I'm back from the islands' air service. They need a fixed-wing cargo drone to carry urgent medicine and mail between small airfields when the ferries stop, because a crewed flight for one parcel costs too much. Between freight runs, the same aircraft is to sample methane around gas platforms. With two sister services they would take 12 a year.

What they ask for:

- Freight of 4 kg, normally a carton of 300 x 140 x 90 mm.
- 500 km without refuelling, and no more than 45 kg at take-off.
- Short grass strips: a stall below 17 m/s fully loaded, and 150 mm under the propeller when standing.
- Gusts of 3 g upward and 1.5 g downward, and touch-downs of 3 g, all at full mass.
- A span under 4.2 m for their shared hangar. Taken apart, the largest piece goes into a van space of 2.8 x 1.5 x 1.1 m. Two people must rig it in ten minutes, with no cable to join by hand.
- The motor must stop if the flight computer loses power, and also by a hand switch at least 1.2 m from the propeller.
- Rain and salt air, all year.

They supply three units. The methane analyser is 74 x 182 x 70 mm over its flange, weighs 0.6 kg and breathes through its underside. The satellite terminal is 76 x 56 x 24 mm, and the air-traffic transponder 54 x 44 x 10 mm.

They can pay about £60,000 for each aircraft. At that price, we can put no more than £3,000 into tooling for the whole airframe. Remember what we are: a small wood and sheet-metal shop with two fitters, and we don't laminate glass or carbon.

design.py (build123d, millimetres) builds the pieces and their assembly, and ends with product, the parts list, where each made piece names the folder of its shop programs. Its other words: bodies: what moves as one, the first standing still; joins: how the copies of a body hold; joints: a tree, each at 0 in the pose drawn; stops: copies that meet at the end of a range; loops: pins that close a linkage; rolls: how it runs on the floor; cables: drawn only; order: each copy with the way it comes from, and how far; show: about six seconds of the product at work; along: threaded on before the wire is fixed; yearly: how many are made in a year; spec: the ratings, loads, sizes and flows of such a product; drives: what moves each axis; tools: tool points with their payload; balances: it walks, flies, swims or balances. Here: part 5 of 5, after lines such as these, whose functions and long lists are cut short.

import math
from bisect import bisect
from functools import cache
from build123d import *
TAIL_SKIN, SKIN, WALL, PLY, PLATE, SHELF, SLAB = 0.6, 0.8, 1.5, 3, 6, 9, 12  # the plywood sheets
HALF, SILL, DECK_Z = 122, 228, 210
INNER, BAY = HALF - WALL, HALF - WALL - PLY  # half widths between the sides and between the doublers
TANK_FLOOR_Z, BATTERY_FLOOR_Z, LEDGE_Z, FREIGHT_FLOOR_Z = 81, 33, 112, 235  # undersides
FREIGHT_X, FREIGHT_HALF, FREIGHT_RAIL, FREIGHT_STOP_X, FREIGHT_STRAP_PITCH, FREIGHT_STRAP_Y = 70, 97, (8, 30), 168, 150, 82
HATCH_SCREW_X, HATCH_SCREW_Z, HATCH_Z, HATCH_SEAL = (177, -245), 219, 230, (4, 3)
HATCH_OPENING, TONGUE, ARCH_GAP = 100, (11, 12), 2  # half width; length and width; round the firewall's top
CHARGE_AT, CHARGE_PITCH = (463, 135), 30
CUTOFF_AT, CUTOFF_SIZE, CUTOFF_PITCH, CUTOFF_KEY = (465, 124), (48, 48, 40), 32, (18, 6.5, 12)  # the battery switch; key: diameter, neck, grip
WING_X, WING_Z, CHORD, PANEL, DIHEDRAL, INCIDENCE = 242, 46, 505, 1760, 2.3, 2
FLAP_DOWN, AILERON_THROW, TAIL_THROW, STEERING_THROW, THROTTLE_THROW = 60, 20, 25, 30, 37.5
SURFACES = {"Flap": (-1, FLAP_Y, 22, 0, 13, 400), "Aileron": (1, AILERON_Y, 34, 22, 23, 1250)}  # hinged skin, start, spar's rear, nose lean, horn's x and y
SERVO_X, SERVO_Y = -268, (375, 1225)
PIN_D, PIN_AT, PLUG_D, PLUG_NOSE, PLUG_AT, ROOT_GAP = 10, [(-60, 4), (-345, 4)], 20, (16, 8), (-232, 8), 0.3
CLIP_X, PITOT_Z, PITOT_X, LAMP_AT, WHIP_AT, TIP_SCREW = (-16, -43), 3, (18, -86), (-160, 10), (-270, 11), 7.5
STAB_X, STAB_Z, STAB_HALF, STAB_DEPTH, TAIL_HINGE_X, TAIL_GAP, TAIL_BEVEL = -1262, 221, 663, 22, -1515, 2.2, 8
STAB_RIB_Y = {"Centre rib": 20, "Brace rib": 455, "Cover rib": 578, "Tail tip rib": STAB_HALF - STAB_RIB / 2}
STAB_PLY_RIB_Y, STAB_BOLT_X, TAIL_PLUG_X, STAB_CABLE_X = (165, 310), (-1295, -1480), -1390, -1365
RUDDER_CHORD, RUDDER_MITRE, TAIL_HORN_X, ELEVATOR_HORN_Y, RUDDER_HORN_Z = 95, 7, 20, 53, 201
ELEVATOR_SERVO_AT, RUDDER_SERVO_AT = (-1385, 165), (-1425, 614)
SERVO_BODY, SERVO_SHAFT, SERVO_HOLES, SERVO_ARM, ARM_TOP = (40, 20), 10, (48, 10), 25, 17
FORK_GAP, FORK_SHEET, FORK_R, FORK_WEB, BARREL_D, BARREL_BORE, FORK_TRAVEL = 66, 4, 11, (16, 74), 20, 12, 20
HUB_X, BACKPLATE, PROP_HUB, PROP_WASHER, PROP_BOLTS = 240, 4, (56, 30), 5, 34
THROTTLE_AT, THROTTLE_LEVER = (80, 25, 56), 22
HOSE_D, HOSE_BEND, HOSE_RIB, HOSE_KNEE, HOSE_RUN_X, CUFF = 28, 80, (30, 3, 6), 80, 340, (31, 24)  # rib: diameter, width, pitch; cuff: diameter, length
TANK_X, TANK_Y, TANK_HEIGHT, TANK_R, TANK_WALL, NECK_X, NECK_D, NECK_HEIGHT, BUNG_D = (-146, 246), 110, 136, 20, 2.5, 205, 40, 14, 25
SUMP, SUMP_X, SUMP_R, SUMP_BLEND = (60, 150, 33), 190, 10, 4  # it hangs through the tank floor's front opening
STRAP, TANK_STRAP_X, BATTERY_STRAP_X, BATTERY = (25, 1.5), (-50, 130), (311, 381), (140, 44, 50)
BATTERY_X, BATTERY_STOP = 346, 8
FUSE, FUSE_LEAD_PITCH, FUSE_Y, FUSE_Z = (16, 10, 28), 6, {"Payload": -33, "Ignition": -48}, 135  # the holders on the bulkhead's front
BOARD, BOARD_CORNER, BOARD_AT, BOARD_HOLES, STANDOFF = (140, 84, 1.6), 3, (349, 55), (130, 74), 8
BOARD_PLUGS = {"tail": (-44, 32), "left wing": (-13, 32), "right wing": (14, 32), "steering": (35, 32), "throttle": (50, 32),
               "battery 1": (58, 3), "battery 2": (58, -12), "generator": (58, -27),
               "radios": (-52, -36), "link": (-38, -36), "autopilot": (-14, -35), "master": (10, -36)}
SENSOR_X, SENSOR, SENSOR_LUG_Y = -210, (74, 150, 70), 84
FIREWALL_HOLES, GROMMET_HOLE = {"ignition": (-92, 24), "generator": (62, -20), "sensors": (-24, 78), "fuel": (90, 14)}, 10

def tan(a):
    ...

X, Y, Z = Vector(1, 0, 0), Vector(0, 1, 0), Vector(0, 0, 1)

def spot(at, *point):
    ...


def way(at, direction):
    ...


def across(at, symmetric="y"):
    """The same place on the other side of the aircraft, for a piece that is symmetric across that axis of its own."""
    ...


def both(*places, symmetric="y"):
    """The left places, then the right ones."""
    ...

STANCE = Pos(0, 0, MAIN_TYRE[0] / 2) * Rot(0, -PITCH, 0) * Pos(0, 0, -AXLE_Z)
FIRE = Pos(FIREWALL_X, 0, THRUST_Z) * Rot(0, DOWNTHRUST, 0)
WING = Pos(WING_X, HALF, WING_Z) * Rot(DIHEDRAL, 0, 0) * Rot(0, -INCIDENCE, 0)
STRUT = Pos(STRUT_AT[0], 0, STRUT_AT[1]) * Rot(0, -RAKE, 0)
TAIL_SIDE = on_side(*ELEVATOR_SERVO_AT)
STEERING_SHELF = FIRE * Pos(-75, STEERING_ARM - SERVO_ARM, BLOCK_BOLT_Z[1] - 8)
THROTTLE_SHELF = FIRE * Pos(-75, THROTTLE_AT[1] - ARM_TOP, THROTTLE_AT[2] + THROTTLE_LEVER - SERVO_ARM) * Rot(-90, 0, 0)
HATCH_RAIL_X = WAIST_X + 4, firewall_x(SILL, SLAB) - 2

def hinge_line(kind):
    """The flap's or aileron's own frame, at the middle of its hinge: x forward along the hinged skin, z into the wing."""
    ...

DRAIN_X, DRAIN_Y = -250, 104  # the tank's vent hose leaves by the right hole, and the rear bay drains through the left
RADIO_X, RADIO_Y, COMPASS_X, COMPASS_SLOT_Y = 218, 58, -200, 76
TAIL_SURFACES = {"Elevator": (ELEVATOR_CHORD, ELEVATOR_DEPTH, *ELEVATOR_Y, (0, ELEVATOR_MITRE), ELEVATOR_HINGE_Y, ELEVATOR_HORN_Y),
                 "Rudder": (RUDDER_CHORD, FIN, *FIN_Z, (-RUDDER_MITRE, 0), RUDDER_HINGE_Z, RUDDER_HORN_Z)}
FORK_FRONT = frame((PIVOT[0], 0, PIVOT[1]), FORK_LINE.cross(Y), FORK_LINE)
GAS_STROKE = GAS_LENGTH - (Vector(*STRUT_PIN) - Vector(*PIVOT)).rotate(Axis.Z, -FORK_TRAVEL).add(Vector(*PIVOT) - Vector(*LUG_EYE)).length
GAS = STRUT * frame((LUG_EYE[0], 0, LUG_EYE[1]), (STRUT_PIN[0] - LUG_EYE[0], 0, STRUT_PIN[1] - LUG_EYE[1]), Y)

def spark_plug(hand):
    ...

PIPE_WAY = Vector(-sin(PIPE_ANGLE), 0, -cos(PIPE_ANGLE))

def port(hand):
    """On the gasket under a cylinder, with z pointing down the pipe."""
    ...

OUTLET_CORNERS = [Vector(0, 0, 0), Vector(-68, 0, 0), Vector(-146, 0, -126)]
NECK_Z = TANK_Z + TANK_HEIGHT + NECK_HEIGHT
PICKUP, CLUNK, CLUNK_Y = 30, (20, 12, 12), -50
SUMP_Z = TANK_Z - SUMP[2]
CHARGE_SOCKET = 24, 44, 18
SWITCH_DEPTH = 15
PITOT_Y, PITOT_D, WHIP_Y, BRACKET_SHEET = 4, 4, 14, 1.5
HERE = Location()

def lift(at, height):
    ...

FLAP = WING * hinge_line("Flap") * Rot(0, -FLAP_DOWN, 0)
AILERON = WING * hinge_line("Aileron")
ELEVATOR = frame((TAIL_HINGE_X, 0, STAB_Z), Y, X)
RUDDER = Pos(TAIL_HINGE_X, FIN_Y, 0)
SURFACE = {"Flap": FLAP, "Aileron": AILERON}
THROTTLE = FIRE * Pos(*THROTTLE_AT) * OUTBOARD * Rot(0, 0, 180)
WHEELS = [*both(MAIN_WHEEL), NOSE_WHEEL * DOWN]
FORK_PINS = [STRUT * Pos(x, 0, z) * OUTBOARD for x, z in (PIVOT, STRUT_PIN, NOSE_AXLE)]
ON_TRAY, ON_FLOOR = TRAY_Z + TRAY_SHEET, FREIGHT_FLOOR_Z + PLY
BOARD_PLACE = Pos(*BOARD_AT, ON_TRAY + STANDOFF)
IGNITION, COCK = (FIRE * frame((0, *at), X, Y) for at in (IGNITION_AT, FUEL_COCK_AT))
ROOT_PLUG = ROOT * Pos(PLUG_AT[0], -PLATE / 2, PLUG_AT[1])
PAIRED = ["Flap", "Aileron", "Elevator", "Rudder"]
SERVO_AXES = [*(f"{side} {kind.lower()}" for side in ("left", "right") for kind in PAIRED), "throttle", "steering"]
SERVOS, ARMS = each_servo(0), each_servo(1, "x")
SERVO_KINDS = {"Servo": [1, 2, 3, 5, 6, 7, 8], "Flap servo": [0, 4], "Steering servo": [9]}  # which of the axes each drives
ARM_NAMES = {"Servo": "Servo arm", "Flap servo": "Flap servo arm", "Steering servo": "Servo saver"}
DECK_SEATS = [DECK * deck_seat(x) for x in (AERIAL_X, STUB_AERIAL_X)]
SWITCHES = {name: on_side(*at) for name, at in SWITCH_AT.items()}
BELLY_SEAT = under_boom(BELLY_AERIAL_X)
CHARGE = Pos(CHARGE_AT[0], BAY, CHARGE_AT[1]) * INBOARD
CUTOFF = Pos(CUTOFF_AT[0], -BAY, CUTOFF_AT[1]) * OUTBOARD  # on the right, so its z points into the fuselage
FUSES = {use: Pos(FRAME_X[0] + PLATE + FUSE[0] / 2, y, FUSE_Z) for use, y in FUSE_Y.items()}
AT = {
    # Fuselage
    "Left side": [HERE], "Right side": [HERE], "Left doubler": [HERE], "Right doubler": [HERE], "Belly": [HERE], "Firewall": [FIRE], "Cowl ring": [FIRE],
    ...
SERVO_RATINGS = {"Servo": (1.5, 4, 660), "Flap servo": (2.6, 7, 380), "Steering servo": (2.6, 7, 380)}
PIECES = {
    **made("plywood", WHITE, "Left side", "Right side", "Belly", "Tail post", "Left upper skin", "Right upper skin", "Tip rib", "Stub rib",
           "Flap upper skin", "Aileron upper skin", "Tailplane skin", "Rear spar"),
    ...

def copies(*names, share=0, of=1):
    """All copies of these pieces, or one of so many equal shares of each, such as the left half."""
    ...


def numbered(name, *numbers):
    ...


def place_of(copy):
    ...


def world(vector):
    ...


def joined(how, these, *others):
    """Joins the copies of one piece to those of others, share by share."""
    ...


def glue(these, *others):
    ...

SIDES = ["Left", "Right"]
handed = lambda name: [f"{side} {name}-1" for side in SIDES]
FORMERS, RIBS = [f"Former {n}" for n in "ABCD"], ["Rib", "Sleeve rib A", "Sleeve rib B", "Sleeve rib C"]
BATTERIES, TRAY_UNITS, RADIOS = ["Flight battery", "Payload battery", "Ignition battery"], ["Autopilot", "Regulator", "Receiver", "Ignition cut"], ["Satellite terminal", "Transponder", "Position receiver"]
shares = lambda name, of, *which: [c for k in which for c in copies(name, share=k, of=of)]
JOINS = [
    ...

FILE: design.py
    *joined("clamp", handed("exhaust hose"), "Exhaust clip"), *joined("clamp", "Outlet hose", "Outlet clip"),
    *joined("press", "Tank bung", "Fuel tank"), *joined("rests", "Clunk", "Fuel tank"), *joined("tie", "Tank strap", "Fuel tank", "Tank floor"),
    *joined("tie", "Freight strap", "Freight floor"),
    # Electrics; the small units stand on self-adhesive hook-and-loop pads and can be pulled off
    *joined("tie", "Battery strap", "Battery floor", *([c] for c in copies(*BATTERIES))),
    *glue("Avionics tray", *TRAY_UNITS), *glue("Freight floor", *RADIOS), *glue("Bulkhead", "Fuse holder"),
]

BODIES = {"airframe": [], "propeller": copies("Crankshaft", "Backplate", "Propeller", "Propeller washer", "Propeller screw", "Spinner", "Spinner screw"),
          "steering": copies("Nose leg", "Leg collar", "Strut lug", "Pivot barrel", "Pivot bush", "Steering arm", "Arm screw", "Clevis screw", "Clevis nut"),
          "fork": [*copies("Fork side", "Fork web", "Fork pin", "Fork screw", "Wheel spacer", "Strut spacer"), *shares("Bearing inner ring", 3, 2), "Bearing spacer-3"],
          "gas spring": ["Gas spring-1"], "gas spring rod": ["Gas spring rod-1"], "throttle": ["Throttle lever-1"]}
WHEEL_NAMES = ["left wheel", "right wheel", "nose wheel"]
for k, (name, tyre) in enumerate(zip(WHEEL_NAMES, copies("Main tyre", "Nose tyre"))):
    BODIES[name] = [tyre, *copies("Outer hub", "Inner hub", "Hub screw", "Bearing outer ring", share=k, of=3)]
for s, side in enumerate(SIDES):
    for k, kind in enumerate(SURFACES):
        BODIES[f"{side} {kind}".lower()] = [*copies(*(f"{kind} {part}" for part in ("spar", "core", "upper skin", "lower skin")), share=s, of=2),
                                            *copies("Hinge moving leaf", "Wing horn screw", share=2 * s + k, of=4)]
    for k, kind in enumerate(TAIL_SURFACES):
        BODIES[f"{side} {kind}".lower()] = [f"{side} {kind.lower()}-1", f"{kind} horn screw-{s + 1}", *shares("Hinge point tongue", 4, 2 * s + k)]
    BODIES[f"{side} elevator".lower()] += shares("Elevator film", 2, s)
PUSHRODS = [*(f"{kind} pushrod-{n}" for n in (1, 2) for kind in PAIRED), "Throttle pushrod-1", "Steering pushrod-1"]
SERVO_UNITS = [next((f"{name}-{axes.index(k) + 1}", f"{ARM_NAMES[name]}-{axes.index(k) + 1}") for name, axes in SERVO_KINDS.items() if k in axes) for k in range(len(SERVO_AXES))]
for n, axis in enumerate(SERVO_AXES, 1):
    BODIES[axis] += [f"Link ball-{n + 10}", f"Link screw-{n + 10}", *([f"Horn-{n}", f"Horn pin-{n}", f"Horn washer-{n}"] if n <= len(AT["Horn"]) else [])]
    BODIES[f"{axis} servo"] = [SERVO_UNITS[n - 1][1], f"Link ball-{n}", f"Link screw-{n}"]
    BODIES[f"{axis} link"] = [f"Link eye-{n}", f"Link eye-{n + 10}", PUSHRODS[n - 1]]


def pivot(at, axis=Z):
    return {"at": world((STANCE * at).position), "axis": world(way(STANCE * at, axis))}


def joint(name, on, at, axis=Z, kind="hinge", **more):
    return {"name": name, "type": kind, "on": on, "moves": name, **pivot(at, axis), **more}


HINGES = {"Flap": (FLAP, Y, (0, FLAP_DOWN)), "Aileron": (AILERON, Y, (-AILERON_THROW, AILERON_THROW)),
          "Elevator": (lift(ELEVATOR, ELEVATOR_HORN_Y), Z, (-TAIL_THROW, TAIL_THROW)), "Rudder": (lift(RUDDER, RUDDER_HORN_Z), Z, (-TAIL_THROW, TAIL_THROW)),
          "Steering": (STRUT, Z, (-STEERING_THROW, STEERING_THROW)), "Throttle": (THROTTLE, Z, (-THROTTLE_THROW, THROTTLE_THROW))}
# Degrees of the servo for one of its axis: the least over the range, which sets the torque, and the mean, which sets the speed
LINK_RATIOS = {"Flap": (1.1, 1.15), "Aileron": (2.1, 2.4), "Elevator": (1.05, 1.35), "Rudder": (0.92, 1.2), "Steering": (1.7, 1.95), "Throttle": (0.8, 0.87)}
JOINTS = [joint("propeller", "airframe", FIRE * Pos(HUB_X, 0, 0), X)]
LOOPS, DRIVES = [], [{"joint": "propeller", "by": ["Engine-1", "Crankshaft-1"], "rated": 13, "peak": 15, "speed": 39000}]
for n, axis in enumerate(SERVO_AXES, 1):
    kind = axis.split()[-1].title()
    (at, direction, span), (least, mean) = HINGES[kind], LINK_RATIOS[kind]
    rated, stall, speed = SERVO_RATINGS[SERVO_UNITS[n - 1][0].rpartition("-")[0]]
    JOINTS += [joint(axis, "airframe", across(at) if axis.startswith("right") else at, direction, range=list(span)),
               joint(f"{axis} servo", "airframe", place_of(SERVO_UNITS[n - 1][0])),
               joint(f"{axis} link", f"{axis} servo", place_of(f"Link eye-{n}"), X, "ball")]
    LOOPS.append({"between": [f"{axis} link", axis], "type": "ball", **pivot(place_of(f"Link ball-{n + 10}"))})
    DRIVES.append({"joint": axis, "by": list(SERVO_UNITS[n - 1]), "rated": round(rated * least, 2), "peak": round(stall * least, 1), "speed": speed // mean})
JOINTS += [joint("fork", "steering", FORK_PINS[0], range=[0, FORK_TRAVEL], holds_by=["Gas spring-1", "Gas spring rod-1"]),
           joint("gas spring", "steering", GAS, X), joint("gas spring rod", "gas spring", GAS, kind="slide", range=[-round(GAS_STROKE, 2), 0]),
           *(joint(name, "fork" if "nose" in name else "airframe", at, Z * (1 if "left" in name else -1)) for name, at in zip(WHEEL_NAMES, WHEELS))]
LOOPS.append({"between": ["gas spring rod", "fork"], **pivot(FORK_PINS[1])})

OUTLET_MOUTH = OUTLET_CORNERS[-1] + (OUTLET_CORNERS[-2] - OUTLET_CORNERS[-1]).normalized() * 5
FLOWS = [{"of": "petrol", "bar": 0, "in": world(spot(STANCE, NECK_X, -6, NECK_Z - PICKUP + 2)), "out": world(spot(STANCE, NECK_X, -6, NECK_Z + 14)), "bore": 3},
         *({"of": "exhaust gas", "bar": 0.05, "in": world(spot(STANCE * port(hand), 0, 0, 6)), "out": world(spot(STANCE * at, *OUTLET_MOUTH)), "bore": 15}
           for hand, at in zip((1, -1), AT["Outlet hose"]))]


def put(names, direction=Z, travel=60, axes=None, via=()):
    """Steps that bring copies in from a direction, given in their own axes unless others are named.
    via: the further moves, in airframe axes, that lead out of the fuselage."""
    steps = {}
    for name in copies(names) if isinstance(names, str) else names:
        steps.setdefault(tuple(world(way(STANCE * (place_of(name) if axes is None else axes), direction))), []).append(name)
    if via:
        return [{"put": some, "path": [world(Vector(d) * travel), *(world(way(STANCE, move)) for move in via)]} for d, some in steps.items()]
    return [{"put": some, "from": list(d), "travel": travel} for d, some in steps.items()]


def bring(names, direction, travel=60):
    return put(names, direction, travel, HERE)


def group(name, steps, direction, travel, axes=HERE, via=()):
    return [{"group": name, "steps": steps}, *put([f"@{name}"], direction, travel, axes, via)]


def unit(names, direction=Z, travel=60, via=()):
    """The parts of one bought unit, along the first one's axes."""
    return put(names, direction, travel, place_of(names[0]), via)


def linkage(n):
    """The pushrod with a ball link screwed on each end; it is laid on arm and horn, and bolted."""
    link = lambda k: unit([f"Link eye-{k}", f"Link ball-{k}"], -X, 30)
    off = way(place_of(f"Link ball-{n}"), Z) + way(place_of(f"Link ball-{n + 10}"), Z)
    steps = [*put([PUSHRODS[n - 1]]), *link(n), *link(n + 10)]
    rod_way = way(place_of(f"Link eye-{n}"), X)
    way_in = (12,) if n <= len(AT["Horn"]) else (0.8, HERE, [rod_way * 104, Y * 200])  # the last two pass through the firewall
    return [*group(f"{SERVO_AXES[n - 1]} link", steps, off.normalized(), *way_in), *put(numbered("Link screw", n, n + 10), travel=13)]


def servo(n, via=()):
    screws = [c for c in copies("Servo screw") if (place_of(c).position - SERVOS[n - 1].position).length < SERVO_HOLES[0]]
    return [*unit(list(SERVO_UNITS[n - 1]), travel=40, via=via), *put(screws, travel=40, via=via)]


def horn(n):
    return [*put([f"Horn pin-{n}"]), *put([f"Horn-{n}", f"Horn washer-{n}"])]


def wheel(k):
    mine = lambda *names: copies(*names, share=k, of=3)
    bearing = lambda i: unit([mine("Bearing outer ring")[i], mine("Bearing inner ring")[i]], travel=30)
    return [*put(mine("Outer hub")), *bearing(0), *put(mine("Bearing spacer"), -Z), *put([copies("Main tyre", "Nose tyre")[k]], -Z, 80),
            *put(mine("Inner hub")), *bearing(1), *put(mine("Hub screw"), travel=30)]


def wing(s):
    """Built on its web; its own axes are y outboard on the left and inboard on the right."""
    mine, axes, out = lambda *names: copies(*names, share=s, of=2), both(WING)[s], Y * (1 - 2 * s)
    lay = lambda names, direction, travel=80: put(names, direction, travel, axes)
    lower = [*lay([handed("lower skin")[s]], Z), *lay(mine("Servo plate", "Retainer pad"), Z)]
    root = [*lay(mine("Root rib"), Z), *put(mine("Incidence pin", "Wing plug"), travel=30)]
    steps = [*lay(mine("Spar web"), Z), *lay(mine(*RIBS), -Z), *lay(mine("Sleeve collar"), -X, 40), *lay(mine("Rear spar"), -X), *lay(mine("Spar cap")[:1], Z), *lay(mine("Spar cap")[1:], -Z),
             *lay(mine("Leading edge"), X), *bring(mine("Wing sleeve"), -out, 520), *group(f"root {s + 1}", root, -out, 60), *lay(mine("Stub rib"), -X),
             *group(f"lower skin {s + 1}", lower, -Z, 90, axes), *lay([handed("upper skin")[s]], Z), *lay(mine("Tip rib"), out)]
    for k, kind in enumerate(SURFACES):
        n, axis = 4 * s + k + 1, both(SURFACE[kind])[s]
        build = [*put(mine(f"{kind} spar")), *put(mine(f"{kind} core"), -X, 100), *put(mine(f"{kind} lower skin"), Z * SURFACES[kind][0], 40, axis),
                 *put(mine(f"{kind} upper skin"), Z * -SURFACES[kind][0], 40, axis), *horn(n), *put([f"Wing horn screw-{2 * s + k + 1}"]),
                 *(step for leaves in zip(*(shares(name, 4, 2 * s + k) for name in ("Hinge moving leaf", "Hinge fixed leaf"))) for step in unit(list(leaves), -X, 30))]
        steps += [*group(f"{SIDES[s]} {kind}".lower(), build, -X, 130, both(WING * hinge_line(kind))[s]), *servo(n), *linkage(n)]
    aerial = [*put(mine("Aerial bracket")), *put(mine("Whip aerial"), travel=40), *put(mine("Aerial nut"), travel=40)]
    pitot = [*put(mine("Pitot tube")), *put(mine("Pitot clip")[1:], X, 80), *put(mine("Pitot clip")[:1], X, 80)]
    return [*steps, *group(f"pitot {s + 1}", pitot, out, 40, axes), *lay(mine("Tip lamp"), out), *group(f"tip aerial {s + 1}", aerial, out, 40, axes), *put(mine("Tip screw"), travel=12)]


def tail():
    skin = [*bring("Tailplane skin", Z), *bring("Front spar", -X, 280), *put("Tail plug", travel=PLUG_NOSE[1] + 1, via=[X * -140]),
            *bring(copies("Tail rib", *STAB_RIB_Y), -X, 280), *bring("Tailplane spar", -X, 30)]
    steps = [*skin, *bring("Tail fairing", X, 200)]
    for s, side in enumerate(SIDES):
        mine, out = lambda *names: copies(*names, share=s, of=2), Y * (1 - 2 * s)
        fin = [*put(mine("Fin")), *bring(mine("Fin film")[:1], -out, 20), *bring(mine("Fin film")[1:], out, 20)]
        drive = [*put(mine("Servo cover")), *bring(list(SERVO_UNITS[4 * s + 3]), Z), *put(mine("Rudder servo screw"), travel=12)]
        steps += [*group(f"{side} fin".lower(), fin, out, 40), *put(mine("Fin screw"), travel=30), *bring(mine("Fin brace"), Z - out, 40),
                  *put(mine("Brace screw", "Brace foot screw"), travel=25), *put(mine("Brace nut"), travel=8),
                  *group(f"{side} rudder drive".lower(), drive, -Z, 50), *put(mine("Cover screw"), travel=16)]
        for k, kind in enumerate(TAIL_SURFACES):
            points = zip(*(shares(name, 4, 2 * s + k) for name in ("Hinge point fork", "Hinge point tongue")))
            films = [step for c, j in zip(mine("Elevator film"), (1, -1)) for step in put([c], Z * j * (1 - 2 * s), 20)] if kind == "Elevator" else []
            build = [*put([f"{side} {kind.lower()}-1"]), *films, *horn(4 * s + k + 3), *put(mine(f"{kind} horn screw")), *(step for p in points for step in unit(list(p), X, 30))]
            steps += group(f"{side} {kind}".lower(), build, -X, 130)
        steps += linkage(4 * s + 4)
    return steps


def silencer(s):
    mine = lambda *names: copies(*names, share=s, of=2)
    core = [*put(mine("Outlet stub")), *put(mine("Silencer end"), -Z), *put(mine("Silencer baffle"), travel=40)]
    return [*put(mine("Silencer tube")), *group(f"silencer core {s + 1}", core, -X, 160), *put(mine("Silencer nose"), travel=20), *bring(mine("Silencer lug"), Z, 20),
            *group(f"outlet {s + 1}", [*put(mine("Outlet hose")), *put(mine("Outlet clip"), travel=20)], -X, 40)]


def header(s):
    clips = [step for c in copies("Exhaust clip", share=s, of=2) for step in put([c], -Z, 20)]
    return [*put([handed("header")[s]]), *put([f"Exhaust flange-{s + 1}"], -Z, 20), *group(f"exhaust hose {s + 1}", [*put([handed("exhaust hose")[s]]), *clips], PIPE_WAY, CUFF[1] + 2)]


def wall(s):
    mine, inward = lambda *names: copies(*names, share=s, of=2), Y * (2 * s - 1)
    return [*put([handed("doubler")[s]]), *bring(mine("Tray ledge"), inward, 40), *put(shares("T-nut", 8, 2 + s), travel=15)]


def side_panel(s):
    return [*put([handed("side")[s]]), *put([f"Servo pad-{s + 1}"], -Z, 20), *bring(copies("Longeron", share=s, of=2), Y * (2 * s - 1), 40), *bring([f"Deck rail-{s + 1}"], Z, 20)]


UPWARD = Z * 300
NOSE_LEG = [*put("Nose leg"), *put("Leg collar", -Z, 100), *put("Pivot barrel", travel=80), *put("Strut lug", -X, 30), *put("Pivot bush", travel=20)]
FORK = [*put(["Fork side-1"]), *put("Fork web", travel=30), *put(["Fork side-2"], -Y, 30)]
ORDER = [
    # The fuselage box
    *wall(1), *bring(copies("Bulkhead", "Frame", "Former A"), Y, 260), *bring("Gear plate", Y, 260), *bring("Gear bar", Y, 260), *bring("Gear cheek", Z, 12),
    *bring(copies("Silencer plate", "Sensor plate"), Y, 260), *put(shares("T-nut", 4, 0), travel=15),
    *bring(copies("Tank floor", "Battery floor"), Y, 260), *group("left wall", wall(0), Y, 40),
    *group("firewall", [*put("Firewall"), *put("Servo shelf", -X, 100), *put("Cowl ring", X, 30), *put("Firewall grommet", -Z, 20), *put("Front seal", Z, 60)], X, 130, FIRE),
    *put("Corner block", X, 240), *group("right side", side_panel(1), -Y, 130), *bring(copies("Former B", "Former C"), Y, 260),
    *group("tail seat", [*put("Tail seat"), *put(shares("T-nut", 4, 2), travel=15), *put("Tail socket", travel=30), *put("Former D", X, 20), *put("Tail post", -X, 20)], Y, 260),
    *group("left side", [*side_panel(0), *put(copies("Ignition switch", "Master switch"), -Z, 30), *put("Switch guard", travel=20), *put(numbered("Panel nut", 4, 5), travel=20)], Y, 130),
    *group("belly", [*put("Belly"), *put("Belly aerial", travel=20), *put(["Panel nut-3"], travel=20), *put("Grommet", -Z, 15)], -Z, 200), *bring("Heat shield", -Z),
    *bring("Fuselage sleeve", Y, 260), *group("joiner", [*put("Joiner"), *put("Joiner cap", travel=20)], Y, 780), *put("Joiner screw", travel=50, via=[UPWARD]),
    *bring("Cleat", Z, 30), *put("Wing socket", travel=70, via=[UPWARD]), *put("Charge socket", travel=20, via=[UPWARD]), *put("Battery switch", travel=24, via=[UPWARD]), *put("Socket screw", travel=20),
    *group("deck", [*put("Rear deck"), *put(copies("Deck aerial", "Stub aerial"), travel=20), *put(numbered("Panel nut", 1, 2), travel=120), *put("Seam seal", -Z, 120)], Z, 130), *bring("Hatch seal", Z, 20),
    # Landing gear
    *bring("Main leg", -Z), *put("Leg screw", travel=30), *put("Main axle", travel=40),
    *(step for k in (0, 1) for step in group(WHEEL_NAMES[k], wheel(k), Z, 80, WHEELS[k])), *put("Axle washer", travel=20), *put("Axle nut", travel=20),
    *group("steering block", [*put("Steering block"), *put(copies("Steering bush", "Stop pin"), travel=20)], X, 40, FIRE), *put("Backing strip", travel=130, via=[UPWARD]), *put("Block screw", travel=130, via=[UPWARD]),
    *group("nose leg", NOSE_LEG, -Z, 110, STRUT), *put("Steering arm", travel=18), *put("Arm screw", travel=40),
    *unit(copies("Gas spring", "Gas spring rod"), -Y, 30), *put("Clevis screw", travel=20), *put("Clevis nut", travel=10),
    *put(numbered("Fork pin", 1, 2), travel=80), *put("Strut spacer", travel=40),
    *group("fork", FORK, Z, 120, STRUT * FORK_FRONT),
    *group("nose wheel", [*wheel(2), *put(["Fork pin-3"], travel=80), *put("Wheel spacer", travel=30)], -Z, 150, STRUT * FORK_FRONT), *put("Fork screw", travel=15),
    *servo(10, via=[X * -110, UPWARD]), *linkage(10),
    # Engine and exhaust
    *put(copies("Ignition box", "Fuel cock"), travel=30), *put("Unit screw", travel=16),
    *put("Isolator", travel=20), *put("Mount sleeve", -Z, 45), *put("Engine washer", travel=10),
    *put(copies("Engine", "Crankshaft", "Throttle lever"), X, 2, FIRE, [Z * 14, X * 200]), *put("Engine screw", travel=62), *servo(9), *linkage(9), *put(shares("Damper", 2, 0), travel=20),
    *put("Exhaust gasket", travel=20), *(step for s in (0, 1) for step in (*group(f"header {s + 1}", header(s), -Z, 250), *group(f"silencer {s + 1}", silencer(s), -X, 30))),
    *put("Exhaust screw", travel=15), *put(shares("Damper screw", 2, 0), travel=12),
    # Fuel and electrics
    *put("Methane sensor", travel=260), *put("Sensor screw", travel=12),
    *(step for c, j in zip(copies("Battery stop"), (-1, 1)) for step in put([c], Z, 4, HERE, [X * 40 * j, UPWARD])), *(step for c in copies(*BATTERIES) for step in put([c], travel=260)),
    {"put": copies("Battery strap"), "in_place": "threaded"}, *put("Fuse holder", X, 40, via=[UPWARD]), *put(shares("Damper", 2, 1), travel=20),
    *group("avionics", [*put("Avionics tray"), *put("Standoff"), *put("Power board"), *put("Board screw"), *put(copies(*TRAY_UNITS))], Z, 160), *put(shares("Damper screw", 2, 1), travel=12),
    *group("tank", [*put("Fuel tank"), *put("Clunk", Z, 2 * SUMP[2], via=[Vector(NECK_X - SUMP_X, -CLUNK_Y, 0), UPWARD]), *put("Tank bung")], Z, 200),
    {"put": copies("Tank strap"), "in_place": "threaded"},  # laid open through their slots before the tank goes in, and closed now
    *group("freight floor", [*put("Freight floor"), *put("Freight rail"), *put("Freight stop"), {"put": copies("Freight strap"), "in_place": "threaded"}], Z, 60), *put("Floor screw", travel=20), *put(copies(*RADIOS)),
    # Tail, wings, covers and propeller
    *servo(3), *servo(7), *group("tail", tail(), Z, 120), *put("Tail washer", travel=40), *put("Tail screw", travel=50), *linkage(3), *linkage(7),
    *group("left wing", wing(0), Y, 520), *group("right wing", wing(1), -Y, 520), *put("Retaining washer", travel=20), *put("Retaining screw", travel=20),
    *group("cowl", [*put("Cowl"), *put("Baffle", -X, 250, FIRE)], X, 260, FIRE), *put("Cowl screw", travel=16), *put("Plug cap", travel=30),
    *(step for name in ("Backplate", "Propeller", "Propeller washer") for step in put(name, X, 80)), *put("Propeller screw"), *put("Spinner", X, 110), *put("Spinner screw"),
    {"group": "hatch", "steps": [*put("Hatch"), *put("Hatch frame", -Z, 40), *put("Hatch tab", -Y, 40), *put(shares("T-nut", 4, 3), travel=15)]},
    {**put(["@hatch"], -X, TONGUE[0], HERE, [Z * 120])[0], "turn": {**pivot(Pos(HATCH_RAIL_X[1] + TONGUE[0] / 2, 0, HATCH_Z + PLY), Y), "angle": 2}}, *put("Hatch screw", travel=20),
]


def cable(d, finish, *points, at=HERE):
    """A lead or hose along these corners, which are rounded as far as the legs allow."""
    points = [spot(STANCE * at, *p) for p in points]
    legs = [b - a for a, b in zip(points, points[1:])]
    room = [leg.length / (1 if k in (0, len(legs) - 1) else 2) - 0.3 for k, leg in enumerate(legs)]
    path = [(points[0], legs[0])]
    for k, (a, b) in enumerate(zip(legs, legs[1:])):
        back = min(max(4 * d * tan(a.get_angle(b) / 2), 2 * d), room[k], room[k + 1])
        path += [(points[k + 1] - a.normalized() * back, a), (points[k + 1] + b.normalized() * back, b)]
    return {"d": d, "finish": finish, "through": [["airframe", world(p), world(v.normalized())] for p, v in (*path, (points[-1], legs[-1]))]}


def from_board(plug, rise, dx=0, dy=0):
    foot = spot(BOARD_PLACE, BOARD_PLUGS[plug][0] + dx, BOARD_PLUGS[plug][1] + dy, BOARD[2])
    return [foot, foot + Z * rise]


def under_tank(start, lane):
    """Down behind the tray, and aft between the gear plate and the sleeve."""
    _, y, z = start[-1]
    return [*start, (DROP_X, y, z), (DROP_X, y, 52), (110, lane, LANE_Z), (30, lane, LANE_Z)]


def to_fuse(use):
    """From the rear of a battery's top, up behind the tray."""
    x, y, z = spot(FUSES[use], FUSE_LEAD_PITCH / 2, 0, 0)
    rear = BATTERY_X - BATTERY[0] / 2 + 8
    return [(rear, y, BATTERY_TOP), (rear, y, BATTERY_TOP + 12), (x, y, z - 15), (x, y, z)]


def from_fuse(use, lane):
    """Down from a battery's fuse, through the bulkhead and aft under the sleeve."""
    x, y, z = spot(FUSES[use], -FUSE_LEAD_PITCH / 2, 0, 0)
    return [(x, y, z), (x, y, 52), (110, lane, LANE_Z), (30, lane, LANE_Z)]


def to_switch(name, terminal, z):
    """Past the methane sensor at this height, and down the boom to one of a switch's terminals."""
    boom = [(-400, 70, z + 18)] if name == "Ignition" else [(-690, 44, z + 44), (-980, 20, z + 66)]
    return [(-140, 92, z), (-285, 92, z), *boom, *(spot(SWITCHES[name], terminal, 0, -WALL - SWITCH_DEPTH - back) for back in (20, 0))]


def to_tail(plug_y):
    """Along the left side, through the formers."""
    side = [(-140, 86, 50), (-290, 84, 56), (-690, 54, 92), (-1255, 6, 150)]
    return [*under_tank(from_board("tail", 36, dy=plug_y), 52 + plug_y), *((x, y, z + 1.2 * plug_y) for x, y, z in side)]


def from_radio(x, y, z, lane):
    """From a radio's front, over the freight floor's edge and aft under the tank."""
    return under_tank([(x, y, z), (285, y, z), (285, y, 176)], lane)


def wing_cables(hand):
    wing = lambda x, y, z: (lambda p: (p.X, hand * p.Y, p.Z))(spot(WING, x, y, z))
    x, z = PLUG_AT
    lane = lambda dx, dz, *points: [wing(*p) for p in ((x + dx, 22.6, z + dz), *points)]
    servos = [cable(3, LEAD, *lane(-4, dz, (x - 4, y, z + dz), (SERVO_X + SERVO_SHAFT, y, z - 8))) for y, dz in zip(SERVO_Y, (-3, 2))]
    return [*servos,
            cable(2.5, LEAD, *lane(0, 4, (x, PANEL - 100, z + 4), (x + 1, PANEL - 20, WHIP_AT[1]), (x + 1, PANEL + WHIP_Y, WHIP_AT[1]), (WHIP_AT[0] + 26, PANEL + WHIP_Y, WHIP_AT[1]))),
            cable(2.5, LEAD, *lane(4, 2, (x + 4, PANEL - 140, z + 2), (LAMP_AT[0] - 28, PANEL - 50, LAMP_AT[1]), (LAMP_AT[0] - 28, PANEL, LAMP_AT[1]))),
            cable(2.5, LEAD, *lane(3, -3, (x + 3, PANEL - 140, z - 3), (PITOT_X[1], PANEL - 45, PITOT_Z), (PITOT_X[1], PANEL - PLATE - 8, PITOT_Z)))]


def plug_lead(hand, *run):
    start = spot(spark_plug(hand), 0, 0, 30) + Vector(-4.3, -hand * 4.2, 0)
    return cable(5, "steel", start, start + Vector(-17, -hand * 16.5, -1), *run, at=FIRE)


def on_firewall(hole, x):
    return spot(FIRE, x, *FIREWALL_HOLES[hole])


LEAD, RED, HOSE, DROP_X, LANE_Z = "black rubber", "#b3201a rubber", "#d8c52a rubber", 262, 30
SOCKET, BATTERY_TOP = spot(ROOT_PLUG, 0, -ROOT_GAP - 22, 0), BATTERY_FLOOR_Z + PLY + BATTERY[2]
TRANSPONDER, TERMINAL = (RADIO_X + 27, ON_FLOOR + 6), (RADIO_X + 38, ON_FLOOR + 12)  # x and z of their sockets
CLUNK_Z = SUMP_Z + TANK_WALL + CLUNK[2] / 2

# Each lead holds its return core, ends in a keyed plug and is tied down every 150 mm, and each hose is clipped on its barbs; these are not drawn
# Rails:
#   Servo rail, 7.4 V, 40 A lasting and 80 A for a moment: two flight batteries, each through its own pole of the battery switch, and the generator's regulator, joined by ideal diodes on the power board,
#     behind its electronic master switch. The toggle on the boom only holds that off, so a broken lead leaves the rail on.
#     It feeds ten servos (each 0.6 A in flight, 3 A at rated torque, 8 A at stall), each by its own 10 A fuse, 11 A contacts and 1 mm2 cores, and the tip lamps by 1 A fuses.
#     Flaps, ailerons, lamps and airspeed probes: wing looms. Elevators and rudders: tail loom. Steering, throttle: own leads. No two of the board's plugs for them are alike.
#     The autopilot's pulses pass through the board into the same looms, and it reads each battery's voltage and the rail's.
#   Logic rails, 5 V, three fused converters of 2 A on the power board, which hold down to 5.5 V:
#     A, 0.8 A: autopilot and position receiver. B, 1.1 A: radio link, airspeed probes (a 0.25 A fuse each), and the autopilot's second supply port, 1.9 A with that.
#     C, 0.9 A and 1.9 A in bursts: satellite terminal and transponder.
#     Coaxial leads join the receiver to the tip aerials, the transponder to the deck and belly aerials and the satellite terminal to the stub aerial.
#   Payload rail, 7.4 V, 0.3 A: payload battery, through its 5 A fuse and the master switch's second pole, to the methane sensor, whose readings go to the satellite terminal.
#   Ignition rail, 7.4 V, 1 A: ignition battery, its 5 A fuse, ignition switch and ignition cut in series to the ignition box, timed by the crank pickup.
#     Either stops the engine; the cut opens when the autopilot's signal fails, and reports the battery's voltage.
#   Engine speed, both head temperatures and the fuel flow reach the autopilot by the sensor loom.
#   All four batteries are charged in place, through the socket under the hatch.
CABLES = [
    # Supplies
    *(cable(6, RED, (400, y, BATTERY_TOP), (400, y, 112), (CUTOFF_AT[0] + x, turn, 112), spot(CUTOFF, x, 12, CUTOFF_SIZE[2]))
      for x, y, turn in ((12, 72, -20), (-12, 28, -35))),
    *(cable(6, RED, spot(CUTOFF, x, -12, CUTOFF_SIZE[2]), (CUTOFF_AT[0] + x, -45, 136), (*turn, 172), *from_board(plug, 172 - ON_TRAY - STANDOFF - BOARD[2])[::-1])
      for plug, x, turn in (("battery 1", 12, (440, 40)), ("battery 2", -12, (430, 20)))),
    *(cable(3, RED, spot(CHARGE, 3 * k, -CHARGE_SOCKET[1] / 2, 9), (CHARGE_AT[0] + 3 * k, BAY - 9, 99 + 1.5 * k), (410, 86, 99 + 1.5 * k), (410, k * BATTERY[1] / 2, 99 + 1.5 * k),
            (410, k * BATTERY[1] / 2, BATTERY_TOP)) for k in (3, 1, -1, -3)),
    cable(4, LEAD, spot(FIRE, 16, 33, -11), on_firewall("generator", 16), on_firewall("generator", -45), (440, 10, 190), (345, -72, 186), (345, -72, ON_TRAY + 22)),
    cable(4, RED, (315, -72, ON_TRAY + 22), (315, -72, 198), *from_board("generator", 56)[::-1]),
    cable(3, LEAD, *under_tank(from_board("master", 30), 42), *to_switch("Master", 0, 42)),
    cable(3, RED, *to_fuse("Payload")), cable(3, RED, *from_fuse("Payload", 30), *to_switch("Master", 4, 38)),
    cable(3, RED, (SENSOR_X - SENSOR[0] / 2, 50, 64), (-330, 50, 64), *to_switch("Master", -4, 46)[2:]),
    # Autopilot and radios
    cable(5, LEAD, (335, -14, ON_TRAY + 30), (335, -14, 184), *from_board("autopilot", 42.4)[::-1]),
    cable(3, RED, *from_board("link", 40), (392, 8, 181), (409, -4, 181), (409, -4, ON_TRAY + 15)),
    *(cable(3, RED, *from_board("radios", rise, dx), (294, y, z), (x, y, z)) for rise, dx, y, (x, z) in ((50, -2.5, 44, TRANSPONDER), (70, 2.5, -42, TERMINAL))),
    cable(2.5, LEAD, (402, -12, ON_TRAY + 15), (402, -12, 176), (365, -12, 176), (365, -12, ON_TRAY + 30)),
    cable(2.5, LEAD, (388, -56, ON_TRAY + 10), (388, -56, 175), (365, -34, 175), (365, -34, ON_TRAY + 30)),
    *(cable(3, LEAD, (298, start, ON_TRAY + 30), (298, start, 205), (298, y, z), (x, y, z)) for start, y, (x, z) in ((-6, 52, TRANSPONDER), (-30, -54, TERMINAL))),
    cable(3, LEAD, *under_tank([(298, -16, ON_TRAY + 30), (298, -16, 188)], 8), (-140, 86, 66), (COMPASS_X, 86, 92),
          *((COMPASS_X, y, ON_FLOOR + z) for y, z in ((COMPASS_SLOT_Y, -30), (COMPASS_SLOT_Y, 30), (0, 30), (0, 14)))),
    cable(3, LEAD, *from_radio(TERMINAL[0], -82, TERMINAL[1], -50), (-100, -54, 45), (SENSOR_X + SENSOR[0] / 2, -54, 45)),
    *(cable(3, LEAD, *from_radio(x, hand * 76, z, hand * 81), (-150, hand * 80, 62), (-300, hand * 78, 160), spot(seat, 0, 0, -60), spot(seat, 0, 0, -9))
      for hand, (x, z), seat in zip((1, -1), (TRANSPONDER, TERMINAL), DECK_SEATS)),
    cable(3, LEAD, *from_radio(TRANSPONDER[0], 62, TRANSPONDER[1], -36), (-140, -86, 56), (-290, -84, 58), (-690, -50, 92), (-1255, -8, 138), (-1400, -8, 146),
          spot(BELLY_SEAT, 30, 0, -36), spot(BELLY_SEAT, 0, 0, -36), spot(BELLY_SEAT, 0, 0, -9)),
    *(cable(2.5, LEAD, *under_tank([(394, y, ON_TRAY + 15), (394, y, 193)], hand * 22), *((SOCKET.X - 6, hand * out, SOCKET.Z) for out in (30, SOCKET.Y))) for hand, y in ((1, 4), (-1, -23))),
    # Servo looms
    *(cable(5, LEAD, *under_tank([*from_board(f"{side} wing", rise), (300, y, ON_TRAY + STANDOFF + BOARD[2] + rise)], hand * 64)[:-1], (44, hand * 52, LANE_Z),
            (SOCKET.X, hand * 56, SOCKET.Z - 6), (SOCKET.X, hand * 86, SOCKET.Z), (SOCKET.X, hand * SOCKET.Y, SOCKET.Z)) for side, hand, rise, y in (("left", 1, 44, 69), ("right", -1, 52, 34))),
    *wing_cables(1), *wing_cables(-1),
    cable(4, LEAD, *to_tail(0), (-1330, 0, 155), (TAIL_PLUG_X, 0, 160), (TAIL_PLUG_X, 0, DECK_Z - 22)),
    *(cable(3, LEAD, *to_tail(hand * 4.5), (-1325, hand * 18, ELEVATOR_SERVO_AT[1]), spot(both(TAIL_SIDE)[hand < 0], SERVO_BODY[0] - SERVO_SHAFT, 0, -23)) for hand in (1, -1)),
    *(cable(3, LEAD, (TAIL_PLUG_X + 7.8, hand * 1.7, STAB_Z - 4), (STAB_CABLE_X, hand * 1.7, STAB_Z), (STAB_CABLE_X, hand * (RUDDER_SERVO_AT[1] - 16), STAB_Z),
            (RUDDER_SERVO_AT[0] + SERVO_BODY[0] - SERVO_SHAFT, hand * (RUDDER_SERVO_AT[1] - 16), STAB_Z)) for hand in (1, -1)),
    cable(3, LEAD, *from_board("steering", 48), (448, 60, 190), spot(STEERING_SHELF, 0, 43, -20), spot(STEERING_SHELF, 0, SERVO_BODY[1] / 2, -20)),
    cable(3, LEAD, *from_board("throttle", 56), (450, -10, 198), spot(THROTTLE_SHELF, 0, SERVO_BODY[1] / 2, -20)),
    # Ignition
    cable(3, RED, *to_fuse("Ignition")), cable(3, RED, *from_fuse("Ignition", 70), *to_switch("Ignition", 4, 34)),
    cable(3, RED, *under_tank([(388, -66, ON_TRAY + 10), (388, -66, 168)], 75), *to_switch("Ignition", -4, 30)),
    cable(3, RED, (388, -84, ON_TRAY + 10), (388, -84, 196), on_firewall("ignition", -50), on_firewall("ignition", 16), spot(IGNITION, -14, 34, 16)),
    cable(2.5, LEAD, (14, -31, -16), (14, -64, -26), (14, -64, -46), at=FIRE),
    plug_lead(-1, (41, -94, -30), (45, -90, -72), (25, -90, -72)),
    plug_lead(1, (42, 70, 36), (42, 0, 54), (42, -66, 36), (44, -68, -88), (25, -68, -88)),
    # Engine sensors and flow meter
    cable(4, LEAD, (350, -30, ON_TRAY + 30), (350, -30, 212), (450, -30, 212), on_firewall("sensors", -40), on_firewall("sensors", 30), spot(FIRE, 52, -26, 62), spot(FIRE, 52, -26, 33)),
    cable(2.5, LEAD, (20, 66, -54), (48, 66, -54), (48, 50, -38), (48, 33, -26), at=FIRE),
    # Fuel: clunk to bung, then one hose without a joint to the cock in front of the firewall, and on to the carburettor, whose pump draws it; then the vent, which is the overflow too
    cable(6, HOSE, (SUMP_X, CLUNK_Y + CLUNK[0] / 2, CLUNK_Z), (SUMP_X, -6, CLUNK_Z), (NECK_X, -6, CLUNK_Z + 70), (NECK_X, -6, NECK_Z - PICKUP)),
    cable(6, HOSE, (NECK_X, -6, NECK_Z + 16), (NECK_X, -6, 284), (300, 50, 280), (370, 84, 212), on_firewall("fuel", -70), on_firewall("fuel", 18), spot(FIRE, 18, 90, -20), spot(COCK, 12, 34, 12)),
    cable(6, HOSE, spot(COCK, -2, 34, 17), *(spot(FIRE, *p) for p in ((24, 76, -20), (24, 76, 30), (24, 62, 80), (24, 26, 91), (26, -12, 84), (28, -12, THROTTLE_AT[2] + 6),
                                                                      (THROTTLE_AT[0] - 30, -12, THROTTLE_AT[2] + 6)))),
    cable(6, HOSE, (NECK_X, 6, NECK_Z + 16), (NECK_X, 6, 298), (288, -20, 294), (288, -60, 205), (DROP_X + 2, -58, 170), (DROP_X + 2, -58, 52), (110, -74, LANE_Z), (20, -74, LANE_Z), (-140, -84, 36),
          (-190, -DRAIN_Y + 16, 36), (DRAIN_X, -DRAIN_Y, 36), (DRAIN_X, -DRAIN_Y, -4)),
]


product = {
    "name": "Fixed-wing cargo drone",
    "yearly": 12,
    "pieces": PIECES,
    "bodies": BODIES,
    "joins": JOINS,
    "joints": JOINTS,
    "loops": LOOPS,
    "stops": [{"joint": "fork", "at": at, "between": ["Gas spring-1", "Gas spring rod-1"]} for at in (0, FORK_TRAVEL)],
    "drives": DRIVES,
    "tools": [{"on": "Freight floor-1", "at": world(spot(STANCE, FREIGHT_X, 0, ON_FLOOR)), "payload_kg": 4}],
    "balances": True,
    "rolls": {"along": [1, 0, 0], "wheels": [list(pair) for pair in zip(WHEEL_NAMES, copies("Main tyre", "Nose tyre"))]},
    "order": ORDER,
    "cables": CABLES,
    "show": [
        {"move": {"propeller": 360, "throttle": -THROTTLE_THROW, "left flap": FLAP_DOWN, "right flap": FLAP_DOWN}, "seconds": 1.2},
        {"move": {"propeller": 720, "left aileron": AILERON_THROW, "right aileron": -AILERON_THROW, "left rudder": TAIL_THROW, "right rudder": -TAIL_THROW,
                  "steering": -STEERING_THROW, "left elevator": -TAIL_THROW, "right elevator": TAIL_THROW}, "seconds": 1},
        {"move": {"propeller": 1080, "left aileron": -AILERON_THROW, "right aileron": AILERON_THROW, "left rudder": -TAIL_THROW, "right rudder": TAIL_THROW,
                  "steering": STEERING_THROW, "left elevator": TAIL_THROW, "right elevator": -TAIL_THROW}, "seconds": 1},
        {"move": {"propeller": 1440, **dict.fromkeys(SERVO_AXES, 0), "left flap": 45, "right flap": 45, "throttle": THROTTLE_THROW}, "seconds": 0.8},
        {"move": {"propeller": 3600, "roll": 900, "left elevator": 12, "right elevator": -12}, "seconds": 2, "steady": True}],
    "spec": {"grams": 28400,  # an estimate: about 40 kg at take-off, less fuel and freight
             "size": [2500, 3810, 945], "volts": 7.4, "flows": FLOWS},
}
